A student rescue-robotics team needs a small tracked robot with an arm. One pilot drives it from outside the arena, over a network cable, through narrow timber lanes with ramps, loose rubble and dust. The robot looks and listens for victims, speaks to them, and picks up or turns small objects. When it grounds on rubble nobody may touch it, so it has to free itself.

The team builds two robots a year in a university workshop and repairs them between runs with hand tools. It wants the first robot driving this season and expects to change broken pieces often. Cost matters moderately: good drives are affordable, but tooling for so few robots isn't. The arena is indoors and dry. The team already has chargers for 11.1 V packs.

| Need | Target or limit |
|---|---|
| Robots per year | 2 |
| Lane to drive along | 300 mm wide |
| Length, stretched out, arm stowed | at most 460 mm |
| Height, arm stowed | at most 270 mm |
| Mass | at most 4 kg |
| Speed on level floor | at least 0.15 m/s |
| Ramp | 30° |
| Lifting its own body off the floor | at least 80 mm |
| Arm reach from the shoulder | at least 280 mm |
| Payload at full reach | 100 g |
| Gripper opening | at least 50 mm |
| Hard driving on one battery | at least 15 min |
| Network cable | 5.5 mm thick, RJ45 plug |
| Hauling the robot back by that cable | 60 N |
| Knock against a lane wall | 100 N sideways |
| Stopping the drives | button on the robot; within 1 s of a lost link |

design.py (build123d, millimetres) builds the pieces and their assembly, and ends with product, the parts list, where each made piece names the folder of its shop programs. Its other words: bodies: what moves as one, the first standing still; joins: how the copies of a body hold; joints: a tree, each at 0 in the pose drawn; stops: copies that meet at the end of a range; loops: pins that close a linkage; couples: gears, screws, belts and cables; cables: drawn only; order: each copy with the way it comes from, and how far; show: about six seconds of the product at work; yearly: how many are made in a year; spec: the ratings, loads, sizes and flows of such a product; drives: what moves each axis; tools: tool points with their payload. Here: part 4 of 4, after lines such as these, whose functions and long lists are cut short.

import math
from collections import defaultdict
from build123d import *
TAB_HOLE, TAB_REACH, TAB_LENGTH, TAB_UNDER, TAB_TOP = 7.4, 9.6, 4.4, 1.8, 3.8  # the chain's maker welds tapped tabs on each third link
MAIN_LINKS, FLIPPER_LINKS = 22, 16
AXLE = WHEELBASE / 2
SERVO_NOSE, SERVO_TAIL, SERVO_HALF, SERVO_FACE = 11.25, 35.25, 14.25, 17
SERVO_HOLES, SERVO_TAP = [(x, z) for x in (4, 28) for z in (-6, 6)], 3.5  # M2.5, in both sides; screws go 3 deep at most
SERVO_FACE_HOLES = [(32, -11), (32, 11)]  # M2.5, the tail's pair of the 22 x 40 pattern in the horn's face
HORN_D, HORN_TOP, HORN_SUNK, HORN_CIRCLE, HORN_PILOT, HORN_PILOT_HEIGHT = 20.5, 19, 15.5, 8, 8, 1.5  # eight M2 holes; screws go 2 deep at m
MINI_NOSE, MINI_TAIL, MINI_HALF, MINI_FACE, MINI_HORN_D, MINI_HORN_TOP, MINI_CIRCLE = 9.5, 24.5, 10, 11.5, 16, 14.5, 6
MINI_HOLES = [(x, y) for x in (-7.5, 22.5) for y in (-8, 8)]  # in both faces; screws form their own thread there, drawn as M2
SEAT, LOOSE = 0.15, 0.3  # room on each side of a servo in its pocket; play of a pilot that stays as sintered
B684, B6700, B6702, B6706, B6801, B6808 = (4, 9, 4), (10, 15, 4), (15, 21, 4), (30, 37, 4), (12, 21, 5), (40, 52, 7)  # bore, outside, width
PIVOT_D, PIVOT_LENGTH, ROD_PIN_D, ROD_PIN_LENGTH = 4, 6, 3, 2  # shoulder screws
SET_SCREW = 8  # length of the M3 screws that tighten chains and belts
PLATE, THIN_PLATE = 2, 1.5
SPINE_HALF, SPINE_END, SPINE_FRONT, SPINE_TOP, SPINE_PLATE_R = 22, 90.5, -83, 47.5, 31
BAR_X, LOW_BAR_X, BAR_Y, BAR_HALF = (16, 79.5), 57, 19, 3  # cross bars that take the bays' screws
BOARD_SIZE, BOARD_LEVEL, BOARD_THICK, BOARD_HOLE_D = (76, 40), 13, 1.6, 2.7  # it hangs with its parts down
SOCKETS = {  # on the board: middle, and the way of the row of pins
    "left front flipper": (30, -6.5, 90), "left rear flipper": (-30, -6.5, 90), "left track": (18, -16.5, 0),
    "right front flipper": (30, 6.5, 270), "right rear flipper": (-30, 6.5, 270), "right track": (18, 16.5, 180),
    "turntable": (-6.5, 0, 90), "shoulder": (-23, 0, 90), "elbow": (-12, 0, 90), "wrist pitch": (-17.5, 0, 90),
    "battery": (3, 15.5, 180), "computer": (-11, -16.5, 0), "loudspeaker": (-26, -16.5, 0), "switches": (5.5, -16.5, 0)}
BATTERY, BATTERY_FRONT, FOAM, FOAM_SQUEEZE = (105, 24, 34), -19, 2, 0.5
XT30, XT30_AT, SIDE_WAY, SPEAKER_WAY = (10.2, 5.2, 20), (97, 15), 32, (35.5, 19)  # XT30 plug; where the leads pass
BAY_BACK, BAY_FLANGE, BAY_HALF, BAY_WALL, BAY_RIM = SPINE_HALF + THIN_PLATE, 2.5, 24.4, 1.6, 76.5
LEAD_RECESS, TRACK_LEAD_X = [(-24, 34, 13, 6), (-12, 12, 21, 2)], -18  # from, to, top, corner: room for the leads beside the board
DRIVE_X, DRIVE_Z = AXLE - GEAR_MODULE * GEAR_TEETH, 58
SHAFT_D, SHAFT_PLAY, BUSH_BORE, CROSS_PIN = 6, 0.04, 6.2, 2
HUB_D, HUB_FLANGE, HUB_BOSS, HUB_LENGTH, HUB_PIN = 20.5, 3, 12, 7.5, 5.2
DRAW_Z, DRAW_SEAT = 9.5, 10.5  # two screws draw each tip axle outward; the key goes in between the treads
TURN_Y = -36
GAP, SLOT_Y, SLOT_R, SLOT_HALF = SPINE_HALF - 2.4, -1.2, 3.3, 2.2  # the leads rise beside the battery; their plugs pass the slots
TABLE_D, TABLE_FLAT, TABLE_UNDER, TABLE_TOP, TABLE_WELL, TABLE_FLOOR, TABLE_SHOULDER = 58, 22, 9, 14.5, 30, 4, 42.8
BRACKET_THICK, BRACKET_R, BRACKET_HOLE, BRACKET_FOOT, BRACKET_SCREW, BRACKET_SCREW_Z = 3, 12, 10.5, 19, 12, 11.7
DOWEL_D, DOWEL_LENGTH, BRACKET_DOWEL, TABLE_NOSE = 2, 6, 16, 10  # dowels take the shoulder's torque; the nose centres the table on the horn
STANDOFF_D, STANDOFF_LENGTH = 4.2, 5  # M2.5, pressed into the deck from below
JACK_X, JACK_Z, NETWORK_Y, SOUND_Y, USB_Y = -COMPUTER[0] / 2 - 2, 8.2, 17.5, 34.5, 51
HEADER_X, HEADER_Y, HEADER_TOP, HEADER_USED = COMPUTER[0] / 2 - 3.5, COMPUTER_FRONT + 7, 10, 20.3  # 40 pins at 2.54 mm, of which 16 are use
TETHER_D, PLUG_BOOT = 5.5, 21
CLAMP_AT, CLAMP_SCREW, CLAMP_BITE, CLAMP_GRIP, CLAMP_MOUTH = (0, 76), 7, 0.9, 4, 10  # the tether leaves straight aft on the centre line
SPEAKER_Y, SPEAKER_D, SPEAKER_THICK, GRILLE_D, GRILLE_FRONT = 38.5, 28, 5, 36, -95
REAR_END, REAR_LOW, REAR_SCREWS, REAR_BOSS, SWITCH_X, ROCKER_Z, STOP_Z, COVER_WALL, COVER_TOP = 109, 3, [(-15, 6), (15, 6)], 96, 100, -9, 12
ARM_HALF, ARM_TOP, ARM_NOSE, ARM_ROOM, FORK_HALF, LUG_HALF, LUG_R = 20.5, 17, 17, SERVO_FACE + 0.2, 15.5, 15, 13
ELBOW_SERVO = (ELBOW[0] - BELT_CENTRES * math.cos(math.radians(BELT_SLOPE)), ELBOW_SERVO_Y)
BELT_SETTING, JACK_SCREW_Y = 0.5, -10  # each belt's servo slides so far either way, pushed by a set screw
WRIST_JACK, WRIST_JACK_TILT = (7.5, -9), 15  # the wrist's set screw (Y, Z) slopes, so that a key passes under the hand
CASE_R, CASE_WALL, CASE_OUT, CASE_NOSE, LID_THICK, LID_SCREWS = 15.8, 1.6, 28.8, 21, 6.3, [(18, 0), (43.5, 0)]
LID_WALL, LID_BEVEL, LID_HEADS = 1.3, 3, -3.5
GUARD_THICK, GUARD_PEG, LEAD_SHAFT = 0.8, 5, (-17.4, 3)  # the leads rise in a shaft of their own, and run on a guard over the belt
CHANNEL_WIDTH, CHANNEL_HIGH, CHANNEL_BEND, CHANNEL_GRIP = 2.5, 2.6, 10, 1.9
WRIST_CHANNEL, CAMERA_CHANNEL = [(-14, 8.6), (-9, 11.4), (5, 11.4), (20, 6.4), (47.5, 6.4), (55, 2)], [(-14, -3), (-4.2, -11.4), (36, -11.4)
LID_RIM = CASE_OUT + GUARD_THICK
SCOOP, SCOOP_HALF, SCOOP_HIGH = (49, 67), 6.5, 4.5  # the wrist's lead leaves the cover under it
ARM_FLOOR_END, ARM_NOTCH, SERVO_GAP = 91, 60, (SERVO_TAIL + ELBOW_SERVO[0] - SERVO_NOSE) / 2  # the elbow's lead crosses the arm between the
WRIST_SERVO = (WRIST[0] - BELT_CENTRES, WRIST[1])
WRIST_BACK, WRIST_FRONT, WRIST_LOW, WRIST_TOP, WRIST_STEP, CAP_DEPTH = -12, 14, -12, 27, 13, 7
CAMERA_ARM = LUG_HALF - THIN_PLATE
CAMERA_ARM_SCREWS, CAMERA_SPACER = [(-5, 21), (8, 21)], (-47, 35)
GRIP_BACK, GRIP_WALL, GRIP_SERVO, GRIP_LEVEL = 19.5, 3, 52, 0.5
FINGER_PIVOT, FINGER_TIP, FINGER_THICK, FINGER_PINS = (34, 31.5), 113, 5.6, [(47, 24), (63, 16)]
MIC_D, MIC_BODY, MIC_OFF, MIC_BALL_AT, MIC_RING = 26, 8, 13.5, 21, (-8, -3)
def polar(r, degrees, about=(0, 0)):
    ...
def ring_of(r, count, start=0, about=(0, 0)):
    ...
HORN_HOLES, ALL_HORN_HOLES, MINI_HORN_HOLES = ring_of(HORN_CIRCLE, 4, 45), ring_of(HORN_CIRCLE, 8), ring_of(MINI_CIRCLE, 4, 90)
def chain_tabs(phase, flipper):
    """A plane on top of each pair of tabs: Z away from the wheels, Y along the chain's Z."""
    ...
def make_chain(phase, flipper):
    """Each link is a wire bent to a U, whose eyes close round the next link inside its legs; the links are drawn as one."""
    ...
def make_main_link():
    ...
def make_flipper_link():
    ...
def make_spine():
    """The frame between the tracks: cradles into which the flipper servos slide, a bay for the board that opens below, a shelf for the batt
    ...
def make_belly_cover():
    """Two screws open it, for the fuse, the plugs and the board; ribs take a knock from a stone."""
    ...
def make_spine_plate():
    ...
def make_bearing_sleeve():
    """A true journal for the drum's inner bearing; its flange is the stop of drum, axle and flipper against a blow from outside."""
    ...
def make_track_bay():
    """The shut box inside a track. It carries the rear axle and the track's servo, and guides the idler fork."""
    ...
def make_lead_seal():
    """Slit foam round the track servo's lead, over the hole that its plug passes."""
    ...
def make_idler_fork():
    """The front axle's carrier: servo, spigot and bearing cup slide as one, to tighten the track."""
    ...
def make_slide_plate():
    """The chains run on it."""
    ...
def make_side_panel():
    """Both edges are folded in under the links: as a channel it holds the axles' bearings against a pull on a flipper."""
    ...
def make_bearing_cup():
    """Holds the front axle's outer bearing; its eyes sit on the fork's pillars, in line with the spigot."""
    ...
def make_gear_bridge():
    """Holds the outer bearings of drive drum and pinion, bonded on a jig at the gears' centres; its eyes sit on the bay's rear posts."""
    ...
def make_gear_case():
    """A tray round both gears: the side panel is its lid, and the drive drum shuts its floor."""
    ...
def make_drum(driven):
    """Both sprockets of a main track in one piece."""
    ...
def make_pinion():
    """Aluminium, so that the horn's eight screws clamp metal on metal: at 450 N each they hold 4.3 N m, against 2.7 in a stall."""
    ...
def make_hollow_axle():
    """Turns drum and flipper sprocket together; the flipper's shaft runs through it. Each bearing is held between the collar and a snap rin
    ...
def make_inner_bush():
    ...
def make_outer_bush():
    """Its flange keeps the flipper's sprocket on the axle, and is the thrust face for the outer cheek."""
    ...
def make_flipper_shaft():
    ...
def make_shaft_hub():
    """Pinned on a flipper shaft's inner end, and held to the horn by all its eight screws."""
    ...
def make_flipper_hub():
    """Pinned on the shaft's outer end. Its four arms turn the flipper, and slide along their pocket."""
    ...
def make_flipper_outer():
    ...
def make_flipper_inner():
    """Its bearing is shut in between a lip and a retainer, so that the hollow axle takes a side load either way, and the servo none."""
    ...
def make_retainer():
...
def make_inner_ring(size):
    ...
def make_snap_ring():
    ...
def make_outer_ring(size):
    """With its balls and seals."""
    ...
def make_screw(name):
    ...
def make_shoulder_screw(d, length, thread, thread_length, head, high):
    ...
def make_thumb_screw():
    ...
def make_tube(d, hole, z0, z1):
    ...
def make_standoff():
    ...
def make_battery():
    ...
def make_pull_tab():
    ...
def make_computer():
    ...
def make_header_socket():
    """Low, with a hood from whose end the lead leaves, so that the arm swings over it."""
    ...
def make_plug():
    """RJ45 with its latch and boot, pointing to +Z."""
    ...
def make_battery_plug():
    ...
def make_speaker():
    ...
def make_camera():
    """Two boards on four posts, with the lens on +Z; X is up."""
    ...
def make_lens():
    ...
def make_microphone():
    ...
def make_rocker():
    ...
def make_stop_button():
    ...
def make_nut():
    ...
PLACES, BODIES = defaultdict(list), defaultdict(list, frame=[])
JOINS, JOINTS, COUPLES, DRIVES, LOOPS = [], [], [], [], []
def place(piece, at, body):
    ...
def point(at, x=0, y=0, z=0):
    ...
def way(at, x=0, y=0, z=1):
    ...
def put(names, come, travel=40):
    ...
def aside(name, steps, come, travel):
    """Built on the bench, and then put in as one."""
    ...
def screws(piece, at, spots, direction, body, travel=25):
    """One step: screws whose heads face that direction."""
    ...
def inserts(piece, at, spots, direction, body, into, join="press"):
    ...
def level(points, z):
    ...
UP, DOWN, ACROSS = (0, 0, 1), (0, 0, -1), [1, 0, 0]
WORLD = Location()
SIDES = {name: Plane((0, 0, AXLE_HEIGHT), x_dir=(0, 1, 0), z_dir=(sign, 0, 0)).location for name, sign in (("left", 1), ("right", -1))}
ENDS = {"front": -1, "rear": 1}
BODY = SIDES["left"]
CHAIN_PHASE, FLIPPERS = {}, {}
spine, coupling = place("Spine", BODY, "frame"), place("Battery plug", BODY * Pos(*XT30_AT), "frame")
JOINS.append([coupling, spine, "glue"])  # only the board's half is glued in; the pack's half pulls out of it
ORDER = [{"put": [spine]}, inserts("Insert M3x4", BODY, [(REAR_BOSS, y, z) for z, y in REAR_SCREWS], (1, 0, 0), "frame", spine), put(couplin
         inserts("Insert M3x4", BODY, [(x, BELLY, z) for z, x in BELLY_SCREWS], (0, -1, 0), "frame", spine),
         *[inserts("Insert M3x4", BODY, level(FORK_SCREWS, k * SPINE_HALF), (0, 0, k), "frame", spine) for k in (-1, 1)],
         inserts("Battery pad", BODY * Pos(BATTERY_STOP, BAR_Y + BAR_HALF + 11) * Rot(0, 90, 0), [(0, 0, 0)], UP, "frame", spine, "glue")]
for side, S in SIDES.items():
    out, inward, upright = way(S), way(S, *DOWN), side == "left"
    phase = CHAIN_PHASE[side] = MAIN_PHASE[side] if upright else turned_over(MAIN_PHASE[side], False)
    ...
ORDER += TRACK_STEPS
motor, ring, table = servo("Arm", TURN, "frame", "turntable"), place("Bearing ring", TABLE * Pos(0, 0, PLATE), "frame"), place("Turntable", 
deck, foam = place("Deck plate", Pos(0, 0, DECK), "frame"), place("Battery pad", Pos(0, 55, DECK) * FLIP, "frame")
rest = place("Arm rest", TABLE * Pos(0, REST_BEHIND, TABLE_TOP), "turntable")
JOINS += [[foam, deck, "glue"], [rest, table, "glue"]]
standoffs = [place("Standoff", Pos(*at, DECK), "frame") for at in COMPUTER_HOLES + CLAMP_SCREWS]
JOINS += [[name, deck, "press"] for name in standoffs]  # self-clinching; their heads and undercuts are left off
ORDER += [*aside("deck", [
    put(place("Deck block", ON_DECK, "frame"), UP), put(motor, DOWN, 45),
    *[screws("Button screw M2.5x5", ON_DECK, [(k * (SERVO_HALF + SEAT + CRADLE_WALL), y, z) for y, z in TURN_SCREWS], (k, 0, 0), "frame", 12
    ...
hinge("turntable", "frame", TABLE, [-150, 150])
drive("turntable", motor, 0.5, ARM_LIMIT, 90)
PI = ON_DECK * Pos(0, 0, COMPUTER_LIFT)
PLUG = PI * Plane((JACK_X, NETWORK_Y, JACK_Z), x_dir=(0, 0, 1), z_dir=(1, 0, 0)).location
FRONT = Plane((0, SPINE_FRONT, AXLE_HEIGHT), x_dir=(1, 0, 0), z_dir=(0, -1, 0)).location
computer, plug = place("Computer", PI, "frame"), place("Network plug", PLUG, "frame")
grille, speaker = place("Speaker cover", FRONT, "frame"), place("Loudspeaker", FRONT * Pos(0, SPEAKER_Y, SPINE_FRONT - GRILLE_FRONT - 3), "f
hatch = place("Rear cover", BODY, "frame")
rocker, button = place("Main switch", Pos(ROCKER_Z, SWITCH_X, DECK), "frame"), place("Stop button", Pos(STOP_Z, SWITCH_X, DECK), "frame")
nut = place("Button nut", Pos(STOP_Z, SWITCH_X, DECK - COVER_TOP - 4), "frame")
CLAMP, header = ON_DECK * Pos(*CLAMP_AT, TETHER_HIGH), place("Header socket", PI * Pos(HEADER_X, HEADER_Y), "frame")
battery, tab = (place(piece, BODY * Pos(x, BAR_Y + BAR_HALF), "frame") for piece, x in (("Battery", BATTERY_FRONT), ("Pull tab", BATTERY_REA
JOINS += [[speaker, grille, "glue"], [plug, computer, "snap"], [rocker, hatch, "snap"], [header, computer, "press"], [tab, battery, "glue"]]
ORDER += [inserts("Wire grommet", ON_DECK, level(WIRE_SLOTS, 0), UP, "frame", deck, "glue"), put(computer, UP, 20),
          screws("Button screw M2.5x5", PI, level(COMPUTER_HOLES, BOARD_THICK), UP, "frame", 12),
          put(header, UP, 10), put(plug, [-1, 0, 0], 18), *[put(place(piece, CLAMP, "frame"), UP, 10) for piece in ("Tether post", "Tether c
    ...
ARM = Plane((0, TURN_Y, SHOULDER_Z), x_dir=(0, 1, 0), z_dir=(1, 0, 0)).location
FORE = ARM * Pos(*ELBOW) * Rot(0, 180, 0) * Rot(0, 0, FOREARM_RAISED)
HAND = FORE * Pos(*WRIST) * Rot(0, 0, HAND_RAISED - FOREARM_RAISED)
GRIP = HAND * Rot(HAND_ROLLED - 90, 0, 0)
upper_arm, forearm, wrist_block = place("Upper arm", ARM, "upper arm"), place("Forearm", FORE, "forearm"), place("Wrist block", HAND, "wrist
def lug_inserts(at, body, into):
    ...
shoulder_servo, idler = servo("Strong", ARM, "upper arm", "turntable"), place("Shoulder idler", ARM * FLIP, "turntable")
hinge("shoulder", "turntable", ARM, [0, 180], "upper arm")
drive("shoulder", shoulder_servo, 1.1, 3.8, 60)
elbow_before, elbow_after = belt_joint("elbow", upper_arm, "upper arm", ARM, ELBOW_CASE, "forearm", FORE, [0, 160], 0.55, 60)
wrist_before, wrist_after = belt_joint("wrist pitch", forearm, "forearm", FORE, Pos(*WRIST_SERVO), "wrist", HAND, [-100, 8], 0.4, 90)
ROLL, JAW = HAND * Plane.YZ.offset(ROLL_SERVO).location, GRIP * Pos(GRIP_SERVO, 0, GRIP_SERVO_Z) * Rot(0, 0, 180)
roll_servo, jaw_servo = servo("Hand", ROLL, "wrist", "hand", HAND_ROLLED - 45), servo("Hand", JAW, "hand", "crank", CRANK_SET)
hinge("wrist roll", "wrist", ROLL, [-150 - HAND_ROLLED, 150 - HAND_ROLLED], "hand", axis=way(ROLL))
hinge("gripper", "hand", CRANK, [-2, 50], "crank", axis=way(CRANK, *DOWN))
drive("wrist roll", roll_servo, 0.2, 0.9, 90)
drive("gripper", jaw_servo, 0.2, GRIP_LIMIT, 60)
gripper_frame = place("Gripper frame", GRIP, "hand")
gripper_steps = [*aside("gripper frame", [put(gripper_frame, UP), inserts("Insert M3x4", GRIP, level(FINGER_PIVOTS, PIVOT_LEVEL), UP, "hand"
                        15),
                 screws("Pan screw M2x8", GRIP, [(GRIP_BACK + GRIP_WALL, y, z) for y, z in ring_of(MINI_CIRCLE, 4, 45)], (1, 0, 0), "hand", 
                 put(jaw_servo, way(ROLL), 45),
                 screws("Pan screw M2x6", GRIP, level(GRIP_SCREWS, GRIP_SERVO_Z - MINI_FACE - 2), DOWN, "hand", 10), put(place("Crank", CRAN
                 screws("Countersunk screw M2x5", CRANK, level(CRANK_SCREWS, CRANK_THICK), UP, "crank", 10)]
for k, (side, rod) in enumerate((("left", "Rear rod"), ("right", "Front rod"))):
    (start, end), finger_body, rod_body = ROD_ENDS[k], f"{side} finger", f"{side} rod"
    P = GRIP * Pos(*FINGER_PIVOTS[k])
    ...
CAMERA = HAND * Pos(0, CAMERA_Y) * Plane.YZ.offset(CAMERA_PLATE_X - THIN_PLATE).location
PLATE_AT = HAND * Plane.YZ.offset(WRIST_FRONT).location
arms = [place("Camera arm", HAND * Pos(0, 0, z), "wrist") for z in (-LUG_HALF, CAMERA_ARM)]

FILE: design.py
wrist_steps = [put(wrist_block, UP), *lug_inserts(HAND, "wrist", wrist_block),
               *[inserts("Insert M2x3", HAND, level(CAMERA_ARM_SCREWS, k * CAMERA_ARM), (0, 0, k), "wrist", wrist_block) for k in (-1, 1)],
               put(roll_servo, way(ROLL), 30), screws("Pan screw M2x6", HAND, [(WRIST_BACK, y, z) for y, z in WRIST_SCREWS[:2]], (-1, 0, 0), "wrist", 10),
               put(place("Wrist cap", HAND, "wrist"), way(ROLL, *DOWN), 8),
               screws("Pan screw M2x8", HAND, [(WRIST_BACK - 2, y, z) for y, z in WRIST_SCREWS[2:]], (-1, 0, 0), "wrist", 14),
               put(place("Wrist plate", PLATE_AT, "wrist"), way(ROLL), 8), screws("Pan screw M2x5", PLATE_AT, level(WRIST_SCREWS, THIN_PLATE), UP, "wrist", 10),
               put(arms[0], way(HAND, *DOWN), 8), screws("Pan screw M2x4", HAND, level(CAMERA_ARM_SCREWS, -LUG_HALF), DOWN, "wrist", 10),
               put(place("Camera standoff", HAND * Pos(*CAMERA_SPACER), "wrist"), way(HAND), 10),
               screws("Pan screw M2x6", HAND, [(*CAMERA_SPACER, -LUG_HALF)], DOWN, "wrist", 10),
               *aside("camera", [put(place("Camera plate", CAMERA, "wrist"), UP), put(place("Camera", CAMERA, "wrist"), way(CAMERA, *DOWN), 20),
                                 screws("Pan screw M2x5", CAMERA, level(CAMERA_SCREWS, THIN_PLATE), UP, "wrist", 10),
                                 put(place("Camera lens", CAMERA, "wrist"), way(CAMERA), 10)], way(HAND), 35),
               put(arms[1], way(HAND), 8), screws("Pan screw M2x4", HAND, level(CAMERA_ARM_SCREWS, LUG_HALF), UP, "wrist", 10),
               screws("Thumb screw", HAND, [(*CAMERA_SPACER, LUG_HALF)], UP, "wrist", 10), *gripper_steps]

FORE_LID, ARM_LID = FORE * Pos(*WRIST_SERVO, -LID_RIM), ARM * ELBOW_CASE * Pos(0, 0, -LID_RIM)
JACK = FORE * JACK_PLANE.location
forearm_steps = [put(forearm, UP), *lug_inserts(FORE * Rot(0, 180, 0), "forearm", forearm), inserts("Insert M3x4", JACK, [(0, 0, 2)], DOWN, "forearm", forearm),
                 *wrist_before, screws("Set screw M3x8", JACK, [(0, 0, SET_SCREW + 1.5 * math.tan(math.radians(WRIST_JACK_TILT)))], UP, "forearm", 12),
                 screws("Countersunk screw M2.5x5", FORE, FOREARM_SCREWS, (0, 1, 0), "forearm", 10),
                 *aside("wrist", wrist_steps, way(FORE, 0, 1, 0), 70), *wrist_after,
                 screws("Tapping screw 2.9x9.5", FORE_LID, level(LID_SCREWS, LID_HEADS), DOWN, "forearm", 14)]
MIC = ARM_LID * Plane((LID_SCREWS[1][0] - MIC_BALL_AT, 0, -LID_THICK - MIC_OFF), z_dir=(1, 0, 0)).location
clip, microphone = place("Microphone clip", ARM_LID, "upper arm"), place("Microphone", MIC, "upper arm")
JOINS.append([microphone, clip, "glue"])
arm_steps = [put(upper_arm, UP), inserts("Insert M3x4", ARM, [(ARM_FLOOR_END - 4, JACK_SCREW_Y, 0)], (-1, 0, 0), "upper arm", upper_arm), *elbow_before,
             screws("Set screw M3x8", ARM, [(ELBOW_SERVO[0] + SERVO_TAIL + SET_SCREW, JACK_SCREW_Y, 0)], (1, 0, 0), "upper arm", 12),
             *aside("shoulder servo", [put(shoulder_servo, UP), put(idler, [-1, 0, 0], 10)], DOWN, 40),
             screws("Countersunk screw M2.5x5", ARM, SHOULDER_SCREWS[1] + ELBOW_SCREWS[1], (0, 1, 0), "upper arm", 10),
             put(place("Upper arm floor", ARM, "upper arm"), DOWN, 10),
             screws("Countersunk screw M2.5x5", ARM, SHOULDER_SCREWS[-1] + ELBOW_SCREWS[-1], (0, -1, 0), "upper arm", 10),
             *aside("forearm", forearm_steps, UP, 60), *elbow_after, screws("Tapping screw 2.9x9.5", ARM_LID, [(*LID_SCREWS[0], LID_HEADS)], DOWN, "upper arm", 14),
             put(clip, [-1, 0, 0], 10), screws("Tapping screw 2.9x16", ARM_LID, [(*LID_SCREWS[1], -LID_THICK - 2)], DOWN, "upper arm", 20),
             put(microphone, way(MIC, *DOWN), 12)]
bracket_screws = []
for at, bush in ((ARM, "Horn bush"), (ARM * Rot(0, 180, 0), "Idler bush")):
    arm_steps += [put(place(bush, at * Pos(0, 0, HORN_TOP), "turntable"), way(at), 8),
                  put(place("Shoulder bracket", at * Pos(0, 0, TABLE_FLAT), "turntable"), way(at), 8),
                  screws("Pan screw M2x8", at, level(HORN_HOLES, TABLE_FLAT + BRACKET_THICK), UP, "turntable", 12)]
    bracket_screws += [inserts("Dowel", at, level(BRACKET_DOWELS, TABLE_FLAT + BRACKET_THICK - DOWEL_LENGTH), UP, "turntable", table),
                       screws("Button screw M2.5x8", at, level(BRACKET_SCREWS, TABLE_FLAT + BRACKET_THICK), UP, "turntable", 12)]
ORDER += [*aside("arm", arm_steps, UP, 40), *bracket_screws]


# ================================================================ leads
BLACK, RED, WHITE = "black plastic", "#b5352c plastic", "white plastic"
BUS, TWIN, POWER = (1.1, BLACK, RED, WHITE), (0.9, BLACK, RED), (1.8, BLACK, RED)  # 22, 26 and 16 AWG, thin wall
USB, HARNESS, TETHER = (2.2, BLACK), (3.2, "grey plastic"), (TETHER_D, WHITE)  # cores in a jacket
RISING, FALLING, ONWARD, BACKWARD = (0, 1, 0), (0, -1, 0), (1, 0, 0), (-1, 0, 0)
PINS_X, PINS_Y = (2.5, 0, 0), (0, 2.5, 0)
EDGE, NOTCH, BUNDLE, FLAT_Y = SPINE_HALF, SPINE_HALF - 1.3, 2.4, (0, 1.15, 0)


def lead(kind, *runs):
    """Wires laid up round one line. A run is a body, the frame of its points, and the points: each with the line's
    heading, and at an end with the step from one terminal to the next."""
    d, *colours = kind
    count, before = len(colours), None
    wires, lay = [{"d": d, "finish": colour, "through": []} for colour in colours], d / 2 / math.sin(math.pi / count) if count > 1 else 0
    for body, at, *stations in runs:
        for spot, heading, *step in stations:
            middle, ahead = Vector(point(at, *spot)), Vector(way(at, *heading))
            step = Vector(point(at, *step[0])) - at.position if step else None
            if before is None:
                side = (Plane(middle, z_dir=ahead).x_dir if step is None else ahead * step.dot(ahead) - step).normalized()
            else:
                side -= (before + ahead) * (side.dot(ahead) / (1 + before.dot(ahead)))
            offsets = [side * u + ahead.cross(side) * v for u, v in ring_of(lay, count)]
            if step is not None:
                turn = 1 if before is None else math.copysign(1, step.dot(offsets[-1] - offsets[0]))
                offsets = [step * (turn * (k - (count - 1) / 2)) for k in range(count)]
            for wire, off in zip(wires, offsets):
                wire["through"].append([body, [round(c, 2) for c in middle + off], [round(c, 3) for c in ahead]])
            before = ahead
    CABLES.extend(wires)


def socket(name, pitch=2.5, along=0, high=6):
    """JST EH unless another pitch is given."""  # leads end where their plugs' housings begin; these are left off
    x, y, turn = SOCKETS[name]
    u, v = polar(pitch, turn)
    return (-x - along, BOARD_LEVEL - BOARD_THICK - high, -y), FALLING, (-u, 0, -v)


def through_idler(lane):
    """Four leads lie side by side in the hollow idler, on the shoulder's axis, and fan out in the servo's wire channel."""
    x, y, fan, depth = ((-0.6, -2.6, -3.2, -12.3), (0.9, -0.6, -1.15, -13.1), (-1.3, 0.4, 1.15, -13.1), (-0.6, 2.6, 3.2, -12.3))[lane]
    return ("turntable", ARM, ((x, y, -28), UP)), ("upper arm", ARM, ((x, y, depth + x - 4.6), UP), ((4.8, (y + fan) / 2, depth), ONWARD), ((12, fan, depth), ONWARD))


def to_shoulder(name, k):
    """Round the board's edge, up beside the battery, through the deck, in a hairpin that the turntable draws out, and through the hollow idler."""
    x, y = SLOT_Y + BUNDLE * k, 0.4 + BUNDLE * k
    return [("frame", BODY, socket(name), ((8.5 + 4 * k, -9.5, -10.5), (-0.8 - 0.2 * k, 0, -1)), ((x, 7, -EDGE), RISING), ((x, 26, -GAP), RISING),
             ((x, SPINE_TOP + 3, -GAP), RISING)),
            ("frame", WORLD, ((-12, y, 100), ONWARD), ((12, y, 100), ONWARD), ((16.3, y, 104.3), UP), ((12, y, 108.6), BACKWARD), ((-18, y, 108.6), BACKWARD),
             ((-34 - 1.5 * k, -9 + 2.5 * k, 102), (-0.7, -1, 0)), ((-43 - 2.5 * k, -25, 112 - k), (-0.1, -0.7, 1))), *through_idler(k + 2)]


def along_channel(corners):
    """Stations at both ends of each straight and each bend of a channel in the belt's guard."""
    path = FilletPolyline(*corners, radius=CHANNEL_BEND).wire()
    stations = [0, *sorted(path.param_at_point(v) for v in path.vertices())[1:-1], 1]
    return [((*tuple(path @ u)[:2], -CHANNEL_WIDTH / 2), tuple(path % u)) for u in stations]


# Rails: VBAT, 11.1 V from the pack, fused at the XT30's 15 A. VL, VR and VA, 11.1 V and 10 A each, through three transistors that the stop
# button, the main switch and the watchdog each cut; each servo lead has a 3 A fuse of its own. +5V, 3 A, from the board's converter behind the
# main switch; it stops under 9.5 V, and the watchdog then drops the rails, which spares the cells. +3V3, 0.2 A, from that.
# Work draws 6 A. The main fuse rides through a brief stall of all servos at once, 19 A, and opens if that lasts.
# The pack is taken out to be charged, on a balancing charger; its balance lead is left off
# Each servo holds its own driver and encoder, and hangs on a three-wire bus lead (ground, 11.1 V, data):
#   VL, 6.3 A stalled: left front flipper, left rear flipper and left track, a lead each. VR, 6.3 A: the same on the right.
#   VA, under 6 A at the current limits: turntable, shoulder, elbow and wrist pitch, a lead each; from wrist pitch's second socket wrist roll, then the gripper.
# Stop button and main switch: a twin lead each to the board's switch socket. Loudspeaker: a twin lead from the board's amplifier.
# Computer: eight cores from the board (5 V, bus, watchdog, sound). Camera: its USB socket. Microphone: its 3.5 mm socket. Tether: Ethernet.
CABLES = []
for side, s in (("left", 1), ("right", -1)):
    for end, e in ENDS.items():
        lead(BUS, ("frame", BODY, socket(f"{side} {end} flipper"), ((38 * e, -1.5, 4.5 * s), (e, 0, -0.15 * s)), ((45 * e, -1.5, 4 * s), (e, 0, 0)),
                   (((AXLE - 23) * e, -1.5, 8.8 * s), (e, 0, 2 * s), PINS_Y)))
    lead(BUS, ("frame", BODY, socket(f"{side} track"), *[((TRACK_LEAD_X, 0, z * s), (0, 0, s)) for z in (BAY_BACK, BAY_BACK + BAY_FLANGE + FOAM)],
               ((DRIVE_X - 23, -1.5, (DRIVE_Z - 8.4) * s), (0, 0, s), PINS_X)))
lead(BUS, ("frame", BODY, socket("turntable"), ((-8, -8, 0), BACKWARD), ((-26, -8, 0), BACKWARD), ((-39.4, 7, 0), RISING), ((-39.4, 16, 0), RISING),
           ((-45, 21.5, 0), BACKWARD), ((TURN_Y - 23, 26.8, 0), (-1, 2, 0), (0, 0, 2.5))))
lead(BUS, *to_shoulder("shoulder", 1), ("upper arm", ARM, ((17.5, 3, -13), (1, -0.1, 0.2)), ((23, 1, -8.8), (1, 0, 2), PINS_Y)))
lead(BUS, *to_shoulder("elbow", 0), ("upper arm", ARM, ((21, 1.2, -15), ONWARD), ((31.6, 1.5, -15), ONWARD), ((SERVO_GAP, 0.5, -10), UP, FLAT_Y),
                                     ((SERVO_GAP - 0.2, -1.5, 14.9), UP, FLAT_Y), ((SERVO_GAP + 3.2, -1.5, 18.3), ONWARD, FLAT_Y), ((53, -1.5, 14.5), (1, 0, -0.2)),
                                     ((66, -1.2, 13.5), (1, 0, -0.2)), ((ELBOW_SERVO[0] + 23, -1, 8.8), (1, 0, -2), PINS_Y)))
lead(BUS, *to_shoulder("wrist pitch", -1), ("upper arm", ARM, ((20, -1.2, -14.3), ONWARD), ((26, -0.9, -14.6), (1, 0, -0.1))),
     ("upper arm", ARM_LID, ((LEAD_SHAFT[0], 6.6, 9.5), DOWN), ((LEAD_SHAFT[0] - 0.9, 6.2, 3.2), DOWN), *along_channel(WRIST_CHANNEL),
      ((SCOOP[1], 1, -LID_THICK - 1.2), (1, 0.1, -0.25))),
     ("upper arm", ARM, ((127, 26, -33), (0.35, 0.5, 1)), ((121, 32.5, -22.5), (-1, 0.4, 0.3))),
     ("forearm", FORE, ((6, 20.3, 21), ONWARD), ((26, 20.3, 21), ONWARD), ((43, 19.8, 13), ONWARD),
             ((52, 19.8, 13.5), ONWARD), ((WRIST_SERVO[0] + 23, 19.8, 8.6), (1, 0, -2), PINS_X)))
lead(BUS, ("forearm", FORE, ((WRIST_SERVO[0] + 23, 14.2, 8.6), (1, 0, 2), PINS_X), ((71, 14.2, 13.2), ONWARD), ((78.5, 7, 12), FALLING), ((70, -6, 13), (-1, -0.6, 0)),
           ((63, -10, 6), DOWN), ((72, -6, 0), (1, 0.6, 0))),
     ("wrist", HAND, ((-15.5, 6, 2), RISING), ((-4.4, 13, 2), ONWARD, PINS_Y)))
lead(BUS, ("wrist", HAND, ((-4.4, 13, -2), BACKWARD, PINS_Y), ((-15.5, 6, -2), FALLING), ((-12, -18, 9), (0.5, -0.5, 1)), ((6, -23, 20), (1, -0.4, -0.2)),
           ((14, -27, 4), (0.3, 0, -1))),
     ("hand", GRIP, ((27, -9, -33), (1, 1, -0.2)), ((GRIP_SERVO - 15, 0, -27), UP), ((GRIP_SERVO - 15, 0, GRIP_SERVO_Z - 6.9), UP, PINS_X)))
lead(USB, ("frame", PI, ((JACK_X + 8.5, USB_Y, 5.3), BACKWARD), ((JACK_X - 8, USB_Y, 5.3), BACKWARD)),
     ("frame", WORLD, ((-63, 43, 88), (-0.5, -1, -0.2)), ((-53, 29.5, 92), (1, -0.1, 0.6)), ((-35, 29, 106), ONWARD), ((-20, 29, 106.5), (1, 0, 0.1)),
      # from the clip it goes with the servos' leads, in a hairpin that the turntable draws out, and through the shoulder's axis, so the shoulder takes no length
      ((18, 29, 108.6), ONWARD), ((28, 19, 108.6), FALLING), ((18, 9, 108.6), BACKWARD), ((-24, 9, 108.6), BACKWARD), ((-41, -3, 104), (-0.7, -1, -0.1)),
      ((-50, -27, 112), (-0.1, -0.7, 1))),
     *through_idler(0), ("upper arm", ARM, ((24.4, -3.2, -12.6), ONWARD)),
     ("upper arm", ARM_LID, ((LEAD_SHAFT[0], 4, 9.5), DOWN), ((LEAD_SHAFT[0] - 0.9, 2.6, 4.4), (0, -0.25, -1)), *along_channel(CAMERA_CHANNEL),
      ((62, -23, -3), (1, -0.1, -0.1))),
     ("upper arm", ARM, ((134, 13, -29), (0.1, 1, 0.25)), ((123, 29.3, -20.5), (-1, 0.5, 0.15))),
     ("forearm", FORE, ((4, 17.6, 21), ONWARD), ((24, 17.6, 20.4), (1, 0, -0.2)), ((40, 17, 15.3), ONWARD), ((67, 17, 15), (1, 0, -0.1)), ((76, 8, 13.6), FALLING),
      ((66, -9, 13), (-1, -0.6, -0.2)), ((58.5, -12.5, 4.5), DOWN), ((69, -8, -3.3), (1, 0.7, 0)), ((76.6, 14, -3.3), RISING), ((76.6, 36, -3.3), RISING)),
     ("wrist", HAND, ((-37, 29, -2), (-1, -0.25, 0)), ((-62, 25, 0), BACKWARD), ((-77, 39, 0), RISING)))
lead(TWIN, ("frame", PI, ((JACK_X + 8.5, SOUND_Y, 5.3), BACKWARD, (0, 2, 0)), ((JACK_X - 4, SOUND_Y, 5.3), BACKWARD)),
     ("frame", WORLD, ((-39.5, 34, 101.5), UP), ((-35, 33.5, 106), ONWARD), ((36, 35, 106), ONWARD), ((42, 41, 106), RISING), ((36, 47, 106), BACKWARD),
      ((-30, 43, 106), BACKWARD), ((-64, 45, 84), (-0.5, 1, -0.2)), ((-64, 70, 92), (0.2, 0.5, 1)), ((-54, 68, 128), (0.2, -0.1, 1))),
     ("upper arm", MIC, ((0, 0, MIC_BALL_AT + 4), DOWN), ((0, 0, MIC_BALL_AT - 2.5), DOWN, (4, 0, 0))))
lead(POWER, ("frame", BODY, ((BATTERY_FRONT + BATTERY[0], 29, -3), ONWARD, (0, 4, 0)), ((95, 30.5, 9), (0.2, 0, 1)), ((96.5, 22.5, 17.8), (0.1, -1, 0)),
             ((*XT30_AT, XT30[2] / 2), DOWN, (5, 0, 0))))
lead(POWER, ("frame", BODY, socket("battery", 5, high=10), ((5, -6.8, -19), (1, 0, -0.45)), ((12, 2, -EDGE - 0.6), RISING), ((7.8, 14, -EDGE - 0.2), (-0.45, 1, 0.1)),
             ((5.3, 23.5, -GAP - 0.3), RISING),
             ((BAR_X[0] - 3, SIDE_WAY, -NOTCH), ONWARD, (0, 1.9, 0)), ((BAR_X[1] + 3, SIDE_WAY, -NOTCH), ONWARD, (0, 1.9, 0)),
             ((90, SIDE_WAY, -18.8), (1, 0, 0.15)), ((98.5, 23, -17.6), FALLING), ((*XT30_AT, -XT30[2] / 2), UP, (5, 0, 0))))
for k, end in ((1, [((92, 30.5, 17), (1, -0.4, -0.6)), ((SWITCH_X, SPINE_TOP - 12.5, STOP_Z), RISING, (0, 0, 3.6))]),
               (-1, [((92, 29.5, 15), (0.6, -0.2, -1)), ((99, 24, 0), (0.1, -0.1, -1)), ((SWITCH_X, SPINE_TOP - 17, ROCKER_Z), RISING, (0, 0, 7))])):
    lead(TWIN, ("frame", BODY, socket("switches", 2, -2 * k), ((-0.5 + 0.8 * k, 0.2 + 1.3 * k, 19), (1, 0, 0.5)), ((6.5 - 1.5 * k, 6, EDGE), RISING),
                ((5.5 - 1.5 * k, 24, GAP), RISING),
                ((BAR_X[0] - 3, SIDE_WAY + 1.3 * k, NOTCH), ONWARD), ((BAR_X[0] + 3, SIDE_WAY + 1.3 * k, NOTCH), ONWARD),
                *[((x, y + 1.3 * k, NOTCH), ONWARD) for x, y in ((33, 43), (48, 25), (62, 43), (BAR_X[1] - 3, SIDE_WAY))],  # slack, so that the hatch swings up
                ((BAR_X[1] + 3, SIDE_WAY + 1.3 * k, NOTCH), ONWARD), *end))
lead(TWIN, ("frame", BODY, socket("loudspeaker", 2), ((8, -9, 17), BACKWARD), ((-10.5, 8, EDGE), RISING), ((-9, 24, GAP), RISING), ((-24, SPEAKER_WAY[0], GAP), BACKWARD),
            ((SPINE_FRONT + 2, *SPEAKER_WAY), BACKWARD)),
     ("frame", FRONT, ((15, SPEAKER_WAY[0], 2.2), (-1, 0, 0.1)), ((8.5, SPEAKER_Y - 1.5, 6), (-0.6, 0.1, 1), (0, 6, 0))))
lead(HARNESS, ("frame", BODY, socket("computer"), ((2, -4.3, 19.2), (-1, 0, 0.3)), ((-7, 5.4, EDGE + 0.6), RISING), ((-4, 27, GAP), (0.15, 1, 0)),
               ((SLOT_Y, SPINE_TOP + 3, GAP), RISING)),
     ("frame", PI, ((HEADER_X - 1, HEADER_Y - 1.5, HEADER_TOP + 2), (0.35, 1, 0))))
lead(TETHER, ("frame", PLUG, ((0, 0, -PLUG_BOOT), DOWN)), ("frame", WORLD, ((-77, 27, 99), (-0.8, 0.7, 0)), ((-88, 60, 100), (0.1, 1, 0.05)),
                                                           ((-74, 90, 104), (0.8, 0.7, 0.1)), ((-42, 86, 105), (0.6, -1, 0)),
                                                           ((-17, 55, 104), (1, 0, -0.1))),
     ("frame", CLAMP, ((0, -CLAMP_GRIP, 0), RISING), ((0, CLAMP_GRIP + CLAMP_MOUTH, 0), RISING)),
     ("frame", WORLD, ((0, 112, 100), RISING), ((-18, 141, 106), (-1, 0.7, 0.2)), ((-50, 160, 118), (-1, 0.6, 0.5)), ((-84, 186, 140), (-1, 0.9, 1)),
      ((-122, 231, 212), (-0.2, 0.3, 1))))

SCREW_KINDS = {"Cap screw": "ISO4762", "Pan screw": "ISO7045", "Button screw": "ISO7380", "Countersunk screw": "ISO10642", "Tapping screw": "TAPPING",
               "Set screw": "ISO4026"}
SCREWS = {piece: f"{standard} {piece.split()[-1]}" for piece in PLACES for kind, standard in SCREW_KINDS.items() if piece.startswith(kind)}


def copies(piece, shape=None):
    shape = shape or make_screw(SCREWS[piece])
    return [at * shape for at in PLACES[piece]]


if __name__ == "__main__":
    assembly = Compound(children=[
        *copies("Main link", make_main_link()),  # Main link
        *copies("Flipper link", make_flipper_link()),  # Flipper link
        *copies("Spine", make_spine()),  # Spine
        *copies("Track bay", make_track_bay()),  # Track bay
        *copies("Idler fork", make_idler_fork()),  # Idler fork

        *copies("Gear case", make_gear_case()),  # Gear case
        *copies("Gear bridge", make_gear_bridge()),  # Gear bridge
        *copies("Bearing cup", make_bearing_cup()),  # Bearing cup
        *copies("Drive drum", make_drum(True)),  # Drive drum
        *copies("Idle drum", make_drum(False)),  # Idle drum
        *copies("Pinion", make_pinion()),  # Pinion
        *copies("Flipper inner half", make_flipper_inner()),  # Flipper inner half
        *copies("Flipper outer half", make_flipper_outer()),  # Flipper outer half
        *copies("Flipper sprocket", make_flipper_sprocket()),  # Flipper sprocket
        *copies("Tip wheel", make_tip_wheel()),  # Tip wheel
        *copies("Speaker cover", make_speaker_cover()),  # Speaker cover
        *copies("Rear cover", make_rear_cover()),  # Rear cover
        *copies("Deck block", make_deck_block()),  # Deck block
        *copies("Bearing ring", make_bearing_ring()),  # Bearing ring
        *copies("Tether clamp", make_tether_clamp()),  # Tether clamp
        *copies("Tether post", make_tether_post()),  # Tether post
        *copies("Lead clip", make_lead_clip()),  # Lead clip
        *copies("Wire grommet", make_wire_grommet()),  # Wire grommet
        *copies("Idler bush", make_horn_bush(LOOSE)),  # Idler bush
        *copies("Belly cover", make_belly_cover()),  # Belly cover
        *copies("Horn bush", make_horn_bush()),  # Horn bush
        *copies("Finger pad", make_finger_pad()),  # Finger pad
        *copies("Upper arm", make_upper_arm()),  # Upper arm
        *copies("Upper arm floor", make_arm_floor()),  # Upper arm floor
        *copies("Forearm", make_forearm()),  # Forearm
        *copies("Belt cover", make_belt_cover()),  # Belt cover
        *copies("Belt guard", make_belt_guard()),  # Belt guard
        *copies("Servo pulley", make_servo_pulley()),  # Servo pulley
        *copies("Joint pulley", make_joint_pulley()),  # Joint pulley
        *copies("Microphone clip", make_mic_clip()),  # Microphone clip
        *copies("Wrist block", make_wrist_block()),  # Wrist block
        *copies("Wrist cap", make_wrist_cap()),  # Wrist cap
        *copies("Gripper frame", make_gripper_frame()),  # Gripper frame
        *copies("Finger", make_finger()),  # Finger
        *copies("Spine plate", make_spine_plate()),  # Spine plate
        *copies("Side panel", make_side_panel()),  # Side panel
        *copies("Bearing retainer", make_retainer()),  # Bearing retainer
        *copies("Deck plate", make_deck_plate()),  # Deck plate
        *copies("Top plate", make_top_plate()),  # Top plate
        *copies("Clamp disc", make_clamp_disc()),  # Clamp disc
        *copies("Shoulder bracket", make_shoulder_bracket()),  # Shoulder bracket
        *copies("Wrist plate", make_wrist_plate()),  # Wrist plate
        *copies("Camera arm", make_camera_arm()),  # Camera arm
        *copies("Camera plate", make_camera_plate()),  # Camera plate
        *copies("Crank", make_crank()),  # Crank
        *copies("Rear rod", make_rod(0)),  # Rear rod
        *copies("Front rod", make_rod(1)),  # Front rod
        *copies("Slide plate", make_slide_plate()),  # Slide plate
        *copies("Battery pad", make_battery_pad()),  # Battery pad
        *copies("Lead seal", make_lead_seal()),  # Lead seal
        *copies("Arm rest", make_arm_rest()),  # Arm rest
        *copies("Hollow axle", make_hollow_axle()),  # Hollow axle
        *copies("Bearing sleeve", make_bearing_sleeve()),  # Bearing sleeve
        *copies("Shaft hub", make_shaft_hub()),  # Shaft hub
        *copies("Flipper hub", make_flipper_hub()),  # Flipper hub
        *copies("Tip axle", make_tip_axle()),  # Tip axle
        *copies("Turntable", make_turntable()),  # Turntable
        *copies("Flipper shaft", make_flipper_shaft()),  # Flipper shaft
        *copies("Inner bush", make_inner_bush()),  # Inner bush
        *copies("Outer bush", make_outer_bush()),  # Outer bush
        *copies("Power board", make_power_board()),  # Power board
        *copies("Track servo", make_servo()),  # Track servo
        *copies("Track horn", make_horn()),  # Track horn
        *copies("Strong servo", make_servo()),  # Strong servo
        *copies("Strong horn", make_horn()),  # Strong horn
        *copies("Arm servo", make_servo()),  # Arm servo
        *copies("Arm horn", make_horn()),  # Arm horn
        *copies("Hand servo", make_mini_servo()),  # Hand servo
        *copies("Hand horn", make_mini_horn()),  # Hand horn
        *copies("Shoulder idler", make_horn(hollow=True)),  # Shoulder idler
        *copies("Left chain", make_chain(CHAIN_PHASE["left"], False)),  # Left chain
        *copies("Right chain", make_chain(CHAIN_PHASE["right"], False)),  # Right chain
        *copies("Left front chain", make_chain(CHAIN_PHASE["left", "front"], True)),  # Left front chain
        *copies("Left rear chain", make_chain(CHAIN_PHASE["left", "rear"], True)),  # Left rear chain
        *copies("Right front chain", make_chain(CHAIN_PHASE["right", "front"], True)),  # Right front chain
        *copies("Right rear chain", make_chain(CHAIN_PHASE["right", "rear"], True)),  # Right rear chain
        *copies("Belt", make_belt()),  # Belt
        *copies("Bearing 684 inner", make_inner_ring(B684)),  # Bearing 684 inner
        *copies("Bearing 684 outer", make_outer_ring(B684)),  # Bearing 684 outer
        *copies("Bearing 6700 inner", make_inner_ring(B6700)),  # Bearing 6700 inner
        *copies("Bearing 6700 outer", make_outer_ring(B6700)),  # Bearing 6700 outer
        *copies("Bearing 6801 inner", make_inner_ring(B6801)),  # Bearing 6801 inner
        *copies("Bearing 6801 outer", make_outer_ring(B6801)),  # Bearing 6801 outer
        *copies("Bearing 6702 inner", make_inner_ring(B6702)),  # Bearing 6702 inner
        *copies("Bearing 6702 outer", make_outer_ring(B6702)),  # Bearing 6702 outer
        *copies("Bearing 6706 inner", make_inner_ring(B6706)),  # Bearing 6706 inner
        *copies("Bearing 6706 outer", make_outer_ring(B6706)),  # Bearing 6706 outer
        *copies("Bearing 6808 inner", make_inner_ring(B6808)),  # Bearing 6808 inner
        *copies("Bearing 6808 outer", make_outer_ring(B6808)),  # Bearing 6808 outer
        *copies("Button screw M2.5x5"),  # Button screw M2.5x5
        *copies("Cap screw M2x5"),  # Cap screw M2x5
        *copies("Tapping screw 2.9x13"),  # Tapping screw 2.9x13
        *copies("Tapping screw 2.2x6.5"),  # Tapping screw 2.2x6.5
        *copies("Tapping screw 2.2x8"),  # Tapping screw 2.2x8
        *copies("Tapping screw 2.9x9.5"),  # Tapping screw 2.9x9.5
        *copies("Cap screw M2x4"),  # Cap screw M2x4
        *copies("Tapping screw 2.2x13"),  # Tapping screw 2.2x13
        *copies("Pan screw M2x5"),  # Pan screw M2x5
        *copies("Tapping screw 2.2x9.5"),  # Tapping screw 2.2x9.5
        *copies("Cap screw M2x8"),  # Cap screw M2x8
        *copies("Button screw M2.5x8"),  # Button screw M2.5x8
        *copies("Button screw M3x6"),  # Button screw M3x6
        *copies("Cap screw M3x6"),  # Cap screw M3x6
        *copies("Cap screw M3x8"),  # Cap screw M3x8
        *copies("Pan screw M2x8"),  # Pan screw M2x8
        *copies("Pan screw M2x6"),  # Pan screw M2x6
        *copies("Countersunk screw M2x5"),  # Countersunk screw M2x5
        *copies("Pan screw M2x4"),  # Pan screw M2x4
        *copies("Countersunk screw M2.5x5"),  # Countersunk screw M2.5x5
        *copies("Set screw M3x8"),  # Set screw M3x8
        *copies("Cap screw M2x12"),  # Cap screw M2x12
        *copies("Button screw M2.5x20"),  # Button screw M2.5x20
        *copies("Tapping screw 2.9x16"),  # Tapping screw 2.9x16
        *copies("Thumb screw", make_thumb_screw()),  # Thumb screw
        *copies("Dowel", make_tube(DOWEL_D, 0, 0, DOWEL_LENGTH)),  # Dowel
        *copies("Cross pin", make_tube(CROSS_PIN + 0.08, 1.2, 0, HUB_BOSS)),  # Cross pin
        *copies("Snap ring", make_snap_ring()),  # Snap ring
        *copies("Insert M3x4", make_tube(4, 3, -4, 0)),  # Insert M3x4
        *copies("Insert M2x3", make_tube(3, 2, -3, 0)),  # Insert M2x3
        *copies("Pivot screw", make_shoulder_screw(PIVOT_D, PIVOT_LENGTH, 3, 3.5, 6, 2)),  # Pivot screw
        *copies("Rod pin", make_shoulder_screw(ROD_PIN_D, ROD_PIN_LENGTH, 2, 2.3, 4.5, 1.6)),  # Rod pin
        *copies("Standoff", make_tube(STANDOFF_D, 2.5, 0, STANDOFF_LENGTH)),  # Standoff
        *copies("Camera standoff", make_standoff()),  # Camera standoff
        *copies("Battery", make_battery()),  # Battery
        *copies("Pull tab", make_pull_tab()),  # Pull tab
        *copies("Computer", make_computer()),  # Computer
        *copies("Header socket", make_header_socket()),  # Header socket
        *copies("Battery plug", make_battery_plug()),  # Battery plug
        *copies("Network plug", make_plug()),  # Network plug
        *copies("Loudspeaker", make_speaker()),  # Loudspeaker
        *copies("Camera", make_camera()),  # Camera
        *copies("Camera lens", make_lens()),  # Camera lens
        *copies("Microphone", make_microphone()),  # Microphone
        *copies("Main switch", make_rocker()),  # Main switch
        *copies("Button nut", make_nut()),  # Button nut
        *copies("Stop button", make_stop_button()),  # Stop button
    ])


def tapped(d, pitch, start, direction, depth, male=False):
    return {"male": male, "d": d, "pitch": pitch, "from": list(start), "to": [a + depth * b for a, b in zip(start, direction)]}


def made(folder, material, finish, **more):
    return {"folder": folder, "material": material, "finish": finish, **more}


def printed(folder, colour="black"):
    return made(folder, "PA12", {"black": "#1d1d1f plastic", "grey": "#8f8d86 plastic", "white": "#f1ece0 plastic"}[colour])


def bought(name, finish, grams, **more):
    return {"bought": name, "finish": finish, "grams": grams, **more}


def servo_pieces(kind, name, grams):
    sides = [tapped(2.5, 0.45, (x, k * SERVO_HALF, z), (0, -k, 0), SERVO_TAP) for x, z in SERVO_HOLES for k in (-1, 1)]
    sides += [tapped(2.5, 0.45, (*at, SERVO_FACE), DOWN, SERVO_TAP) for at in SERVO_FACE_HOLES]
    return {f"{kind} servo": bought(name, "black plastic", grams - 4, threads=sides), f"{kind} horn": bought(name, "aluminium", 4, threads=HORN_THREADS)}


def chain_piece(key, flipper):
    links = 3 * (FLIPPER_LINKS if flipper else MAIN_LINKS)
    tabs = [tapped(2, 0.4, point(plane.location, 0, k * TAB_HOLE), way(plane.location, *DOWN), TAB_TOP - TAB_UNDER) for plane in chain_tabs(CHAIN_PHASE[key], flipper)
            for k in (-1, 1)]
    return bought(f"ladder chain size 18, stainless, {links} links, with tapped tabs on each third", "stainless steel", round(0.62 * links), threads=tabs)


def bearing_pieces(size, name=None, grams=None):
    if not name:
        return {f"Bearing {size} {ring}": {"bought": f"BEARING {size}"} for ring in ("inner", "outer")}
    return {f"Bearing {size} {ring}": bought(name, "steel", share * grams) for ring, share in (("inner", 0.4), ("outer", 0.6))}


HORN_THREADS = [tapped(2, 0.4, (*at, HORN_TOP), DOWN, HORN_TOP - HORN_SUNK - 0.05) for at in ALL_HORN_HOLES]
SHEET, HARD_SHEET, BAR, STEEL, STAINLESS = "aluminium 5052-H32", "aluminium 7075-T6", "aluminium 6061-T6", "alloy steel 42CrMo4", "stainless steel 303"
HAND_SERVO = "bus servo XC330-T288, 11.1 V 0.8 A, 0.9 N m, with encoder"

product = {
    "name": "Tracked rescue robot with four flippers and an arm",
    "yearly": 2,
    "pieces": {
        "Main link": printed("main_link", "grey"), "Flipper link": printed("flipper_link", "grey"),
        "Spine": printed("spine"), "Track bay": printed("track_bay"), "Bearing cup": printed("bearing_cup"),
        "Idler fork": printed("idler_fork"), "Gear case": printed("gear_case"), "Gear bridge": printed("gear_bridge"),
        "Tether post": printed("tether_post"), "Lead clip": printed("lead_clip"),
        "Drive drum": printed("drive_drum"), "Idle drum": printed("idle_drum"), "Pinion": made("pinion", BAR, "aluminium"),
        "Flipper inner half": printed("flipper_inner"), "Flipper outer half": printed("flipper_outer"),
        "Flipper sprocket": printed("flipper_sprocket", "white"), "Tip wheel": printed("tip_wheel", "white"),
        "Speaker cover": printed("speaker_cover"), "Rear cover": printed("rear_cover"), "Deck block": printed("deck_block"),
        "Bearing ring": printed("bearing_ring"), "Tether clamp": printed("tether_clamp"), "Wire grommet": printed("wire_grommet"), "Idler bush": printed("idler_bush"),
        "Belly cover": printed("belly_cover"), "Horn bush": made("horn_bush", BAR, "aluminium"), "Finger pad": made("finger_pad", "rubber NBR", "black rubber"),
        "Upper arm": printed("upper_arm"), "Upper arm floor": printed("arm_floor"), "Forearm": printed("forearm", "white"), "Belt cover": printed("belt_cover", "white"),
        "Servo pulley": made("servo_pulley", BAR, "aluminium"), "Joint pulley": made("joint_pulley", BAR, "aluminium"),
        "Belt guard": printed("belt_guard", "white"), "Microphone clip": printed("mic_clip"),
        "Wrist block": printed("wrist_block"), "Wrist cap": printed("wrist_cap", "white"), "Gripper frame": printed("gripper_frame"), "Finger": printed("finger"),
        "Spine plate": made("spine_plate", SHEET, "#55504a anodised aluminium"), "Side panel": made("side_panel", SHEET, "aluminium"),
        "Deck plate": made("deck_plate", SHEET, "aluminium"), "Top plate": made("top_plate", SHEET, "aluminium"), "Clamp disc": made("clamp_disc", SHEET, "aluminium"),
        "Shoulder bracket": made("shoulder_bracket", SHEET, "aluminium"),
        "Wrist plate": made("wrist_plate", SHEET, "#4a4946 anodised aluminium"), "Camera arm": made("camera_arm", HARD_SHEET, "aluminium"),
        "Camera plate": made("camera_plate", SHEET, "aluminium"),
        "Crank": made("crank", SHEET, "#2b2d31 anodised aluminium"), "Rear rod": made("rear_rod", SHEET, "aluminium"),
        "Front rod": made("front_rod", SHEET, "#2b2d31 anodised aluminium"),
        "Slide plate": made("slide_plate", "acetal (POM)", "black plastic"), "Battery pad": made("battery_pad", "foam", "black foam"),
        "Hollow axle": made("hollow_axle", BAR, "aluminium"), "Shaft hub": made("shaft_hub", BAR, "aluminium"), "Turntable": made("turntable", BAR, "aluminium"),
        "Lead seal": made("lead_seal", "foam", "black foam"), "Arm rest": made("arm_rest", "rubber NBR", "black rubber"),
        "Flipper hub": made("flipper_hub", BAR, "aluminium"), "Bearing sleeve": made("bearing_sleeve", BAR, "aluminium"),
        "Bearing retainer": made("bearing_retainer", SHEET, "aluminium"),
        "Tip axle": made("tip_axle", STAINLESS, "stainless steel", threads=[tapped(2, 0.4, (B684[0] / 2, 0, k * DRAW_Z), (-1, 0, 0), B684[0]) for k in (-1, 1)]),
        "Flipper shaft": made("flipper_shaft", STEEL, "blackened steel"),
        "Inner bush": made("inner_bush", "acetal (POM)", "white plastic"), "Outer bush": made("outer_bush", "acetal (POM)", "white plastic"),
        "Power board": made("power_board", "FR4", "green"),
        **servo_pieces("Track", "bus servo XM430-W210, 11.1 V 2.1 A, 2.7 N m, 70 rpm, with encoder", 82),
        **servo_pieces("Strong", "bus servo XM430-W350, 11.1 V 2.1 A, 3.8 N m, 43 rpm, with encoder", 82),
        **servo_pieces("Arm", "bus servo XH430-W210, 11.1 V 1.2 A, 2.2 N m, 46 rpm, with encoder", 82),
        "Hand servo": bought(HAND_SERVO, "black plastic", 22, threads=[tapped(2, 0.4, (*at, k * MINI_FACE), (0, 0, -k), 5) for at in MINI_HOLES for k in (-1, 1)]),
        "Hand horn": bought(HAND_SERVO, "black plastic", 1, threads=[tapped(2, 0.4, (*at, MINI_HORN_TOP), DOWN, 2.95) for at in MINI_HORN_HOLES]),
        "Shoulder idler": bought("hollow idler horn HN12-I101", "aluminium", 3, threads=HORN_THREADS),
        **{f"{side.capitalize()} chain": chain_piece(side, False) for side in SIDES},
        **{f"{side.capitalize()} {end} chain": chain_piece((side, end), True) for side, end in FLIPPERS},
        "Belt": bought("toothed belt 201-3GT, 6 wide", "black rubber", 3),
        **bearing_pieces(684), **bearing_pieces(6801), **bearing_pieces(6702, "ball bearing 6702-2RS, 15 x 21 x 4", 3.5),
        **bearing_pieces(6700, "ball bearing 6700-2RS, 10 x 15 x 4", 1.9),
        **bearing_pieces(6706, "ball bearing 6706-2RS, 30 x 37 x 4", 7), **bearing_pieces(6808, "ball bearing 6808-2RS, 40 x 52 x 7", 33),
        **{piece: {"bought": name} for piece, name in SCREWS.items()},
        "Cross pin": bought(f"spring pin ISO 8752 {CROSS_PIN} x {HUB_BOSS}", "blackened steel", 0.2), "Dowel": {"bought": f"ISO2338 {DOWEL_D}x{DOWEL_LENGTH}"},
        "Snap ring": bought("snap ring SW 12 for shafts, spring steel", "blackened steel", 0.4, flexible=True),
        "Thumb screw": bought("knurled thumb screw M2 x 6, aluminium", "#1d1d1f anodised aluminium", 0.4, threads=[tapped(2, 0.4, (0, 0, 0), DOWN, 6, True)]),
        "Insert M3x4": {"bought": "INSERT M3x4"}, "Insert M2x3": {"bought": "INSERT M2x3"},
        "Pivot screw": bought("shoulder screw 4 x 6, M3", "stainless steel", 1.2, threads=[tapped(3, 0.5, (0, 0, -PIVOT_LENGTH), DOWN, 3.5, True)]),
        "Rod pin": bought("shoulder screw 3 x 2, M2, titanium", "#1f6f9e paint", 0.3, material="titanium grade 2",
                          threads=[tapped(2, 0.4, (0, 0, -ROD_PIN_LENGTH), DOWN, 2.3, True)]),
        "Standoff": {"bought": f"STANDOFF M2.5x{STANDOFF_LENGTH}"},
        "Camera standoff": bought("hexagon standoff M2 x 27, aluminium", "aluminium", 1,
                                  threads=[tapped(2, 0.4, (0, 0, k * CAMERA_ARM), (0, 0, -k), 6) for k in (-1, 1)]),
        "Battery": bought("lithium polymer pack 3S 11.1 V 2200 mAh, XT30 and balance leads", "#26344f plastic", 180),
        "Pull tab": bought("self-adhesive pull tab, polyester, 12 wide", "red plastic", 0.2, flexible=True),
        "Header socket": bought("hooded socket 2 x 8, 2.54 mm, lead out at the end", "black plastic", 1.5),
        "Computer": bought("single-board computer 65 x 56, 5 V 1.5 A, with RJ45, USB and microphone sockets", "#8e948a plastic", 32),
        "Battery plug": bought("XT30 plug pair, 15 A, 30 A peak", "yellow plastic", 3),
        "Network plug": bought("RJ45 plug with boot, on the tether", "white plastic", 3),
        "Loudspeaker": bought("loudspeaker 28 mm, 8 ohm 1 W", "black plastic", 6),
        "Camera": bought("USB board camera, 5 V 0.2 A", "#232c44 plastic", 9,
                         threads=[tapped(12, 0.5, (0, 0, 0), DOWN, 6), *[tapped(2, 0.4, (*at, 0), DOWN, 5) for at in CAMERA_SCREWS]]),
        "Camera lens": bought("wide-angle lens, M12 x 0.5", "black plastic", 5, threads=[tapped(12, 0.5, (0, 0, 0), DOWN, 5, True)]),
        "Microphone": bought("electret microphone with foam windscreen and 3.5 mm plug, 3 V 0.001 A", "#161616 plastic", 5),
        "Main switch": {"bought": "SWITCH rocker"}, "Button nut": {"bought": "ISO4035 M8x0.75"},
        "Stop button": bought("latching stop button, normally closed, 24 V 0.5 A, M8 bush", "red plastic", 4, threads=[tapped(8, 0.75, (0, 0, 0), DOWN, 9, True)]),
    },
    "bodies": dict(BODIES),
    "joins": JOINS,
    "joints": JOINTS,
    "stops": [{"joint": "shoulder", "at": 0, "between": ["Upper arm floor-1", "Arm rest-1"]}],
    "loops": LOOPS,
    "couples": COUPLES,
    "drives": DRIVES,
    "tools": [{"on": "Gripper frame-1", "at": point(GRIP, FINGER_TIP - 8), "payload_kg": 0.1}],
    "cables": CABLES,
    "order": ORDER,
    "show": [
        {"move": {"left track": 360, "right track": 360, **{f"{side} {end} flipper": -40 for side, end in FLIPPERS}}, "seconds": 1.4},
        {"move": {"shoulder": 110, "elbow": 70, "wrist pitch": -20, "wrist roll": -55, "gripper": 50}, "seconds": 1.6},
        {"move": {"turntable": 35, "shoulder": 140, "elbow": 95, "wrist pitch": -40}, "seconds": 1},
        {"move": {"gripper": 5}, "seconds": 0.5},
        {"move": {"turntable": -35, "shoulder": 90, "elbow": 80, "wrist roll": 30, "left track": 0, "right track": 720,
                  **{f"{side} {end} flipper": 30 for side, end in FLIPPERS}}, "seconds": 1.5},
    ],
    "spec": {"grams": 3400, "volts": 11.1,
             "loads": [{"on": "Tether clamp-1", "newtons": 60, "way": [0, 1, 0]}]},  # the robot is hauled back by its tether
}
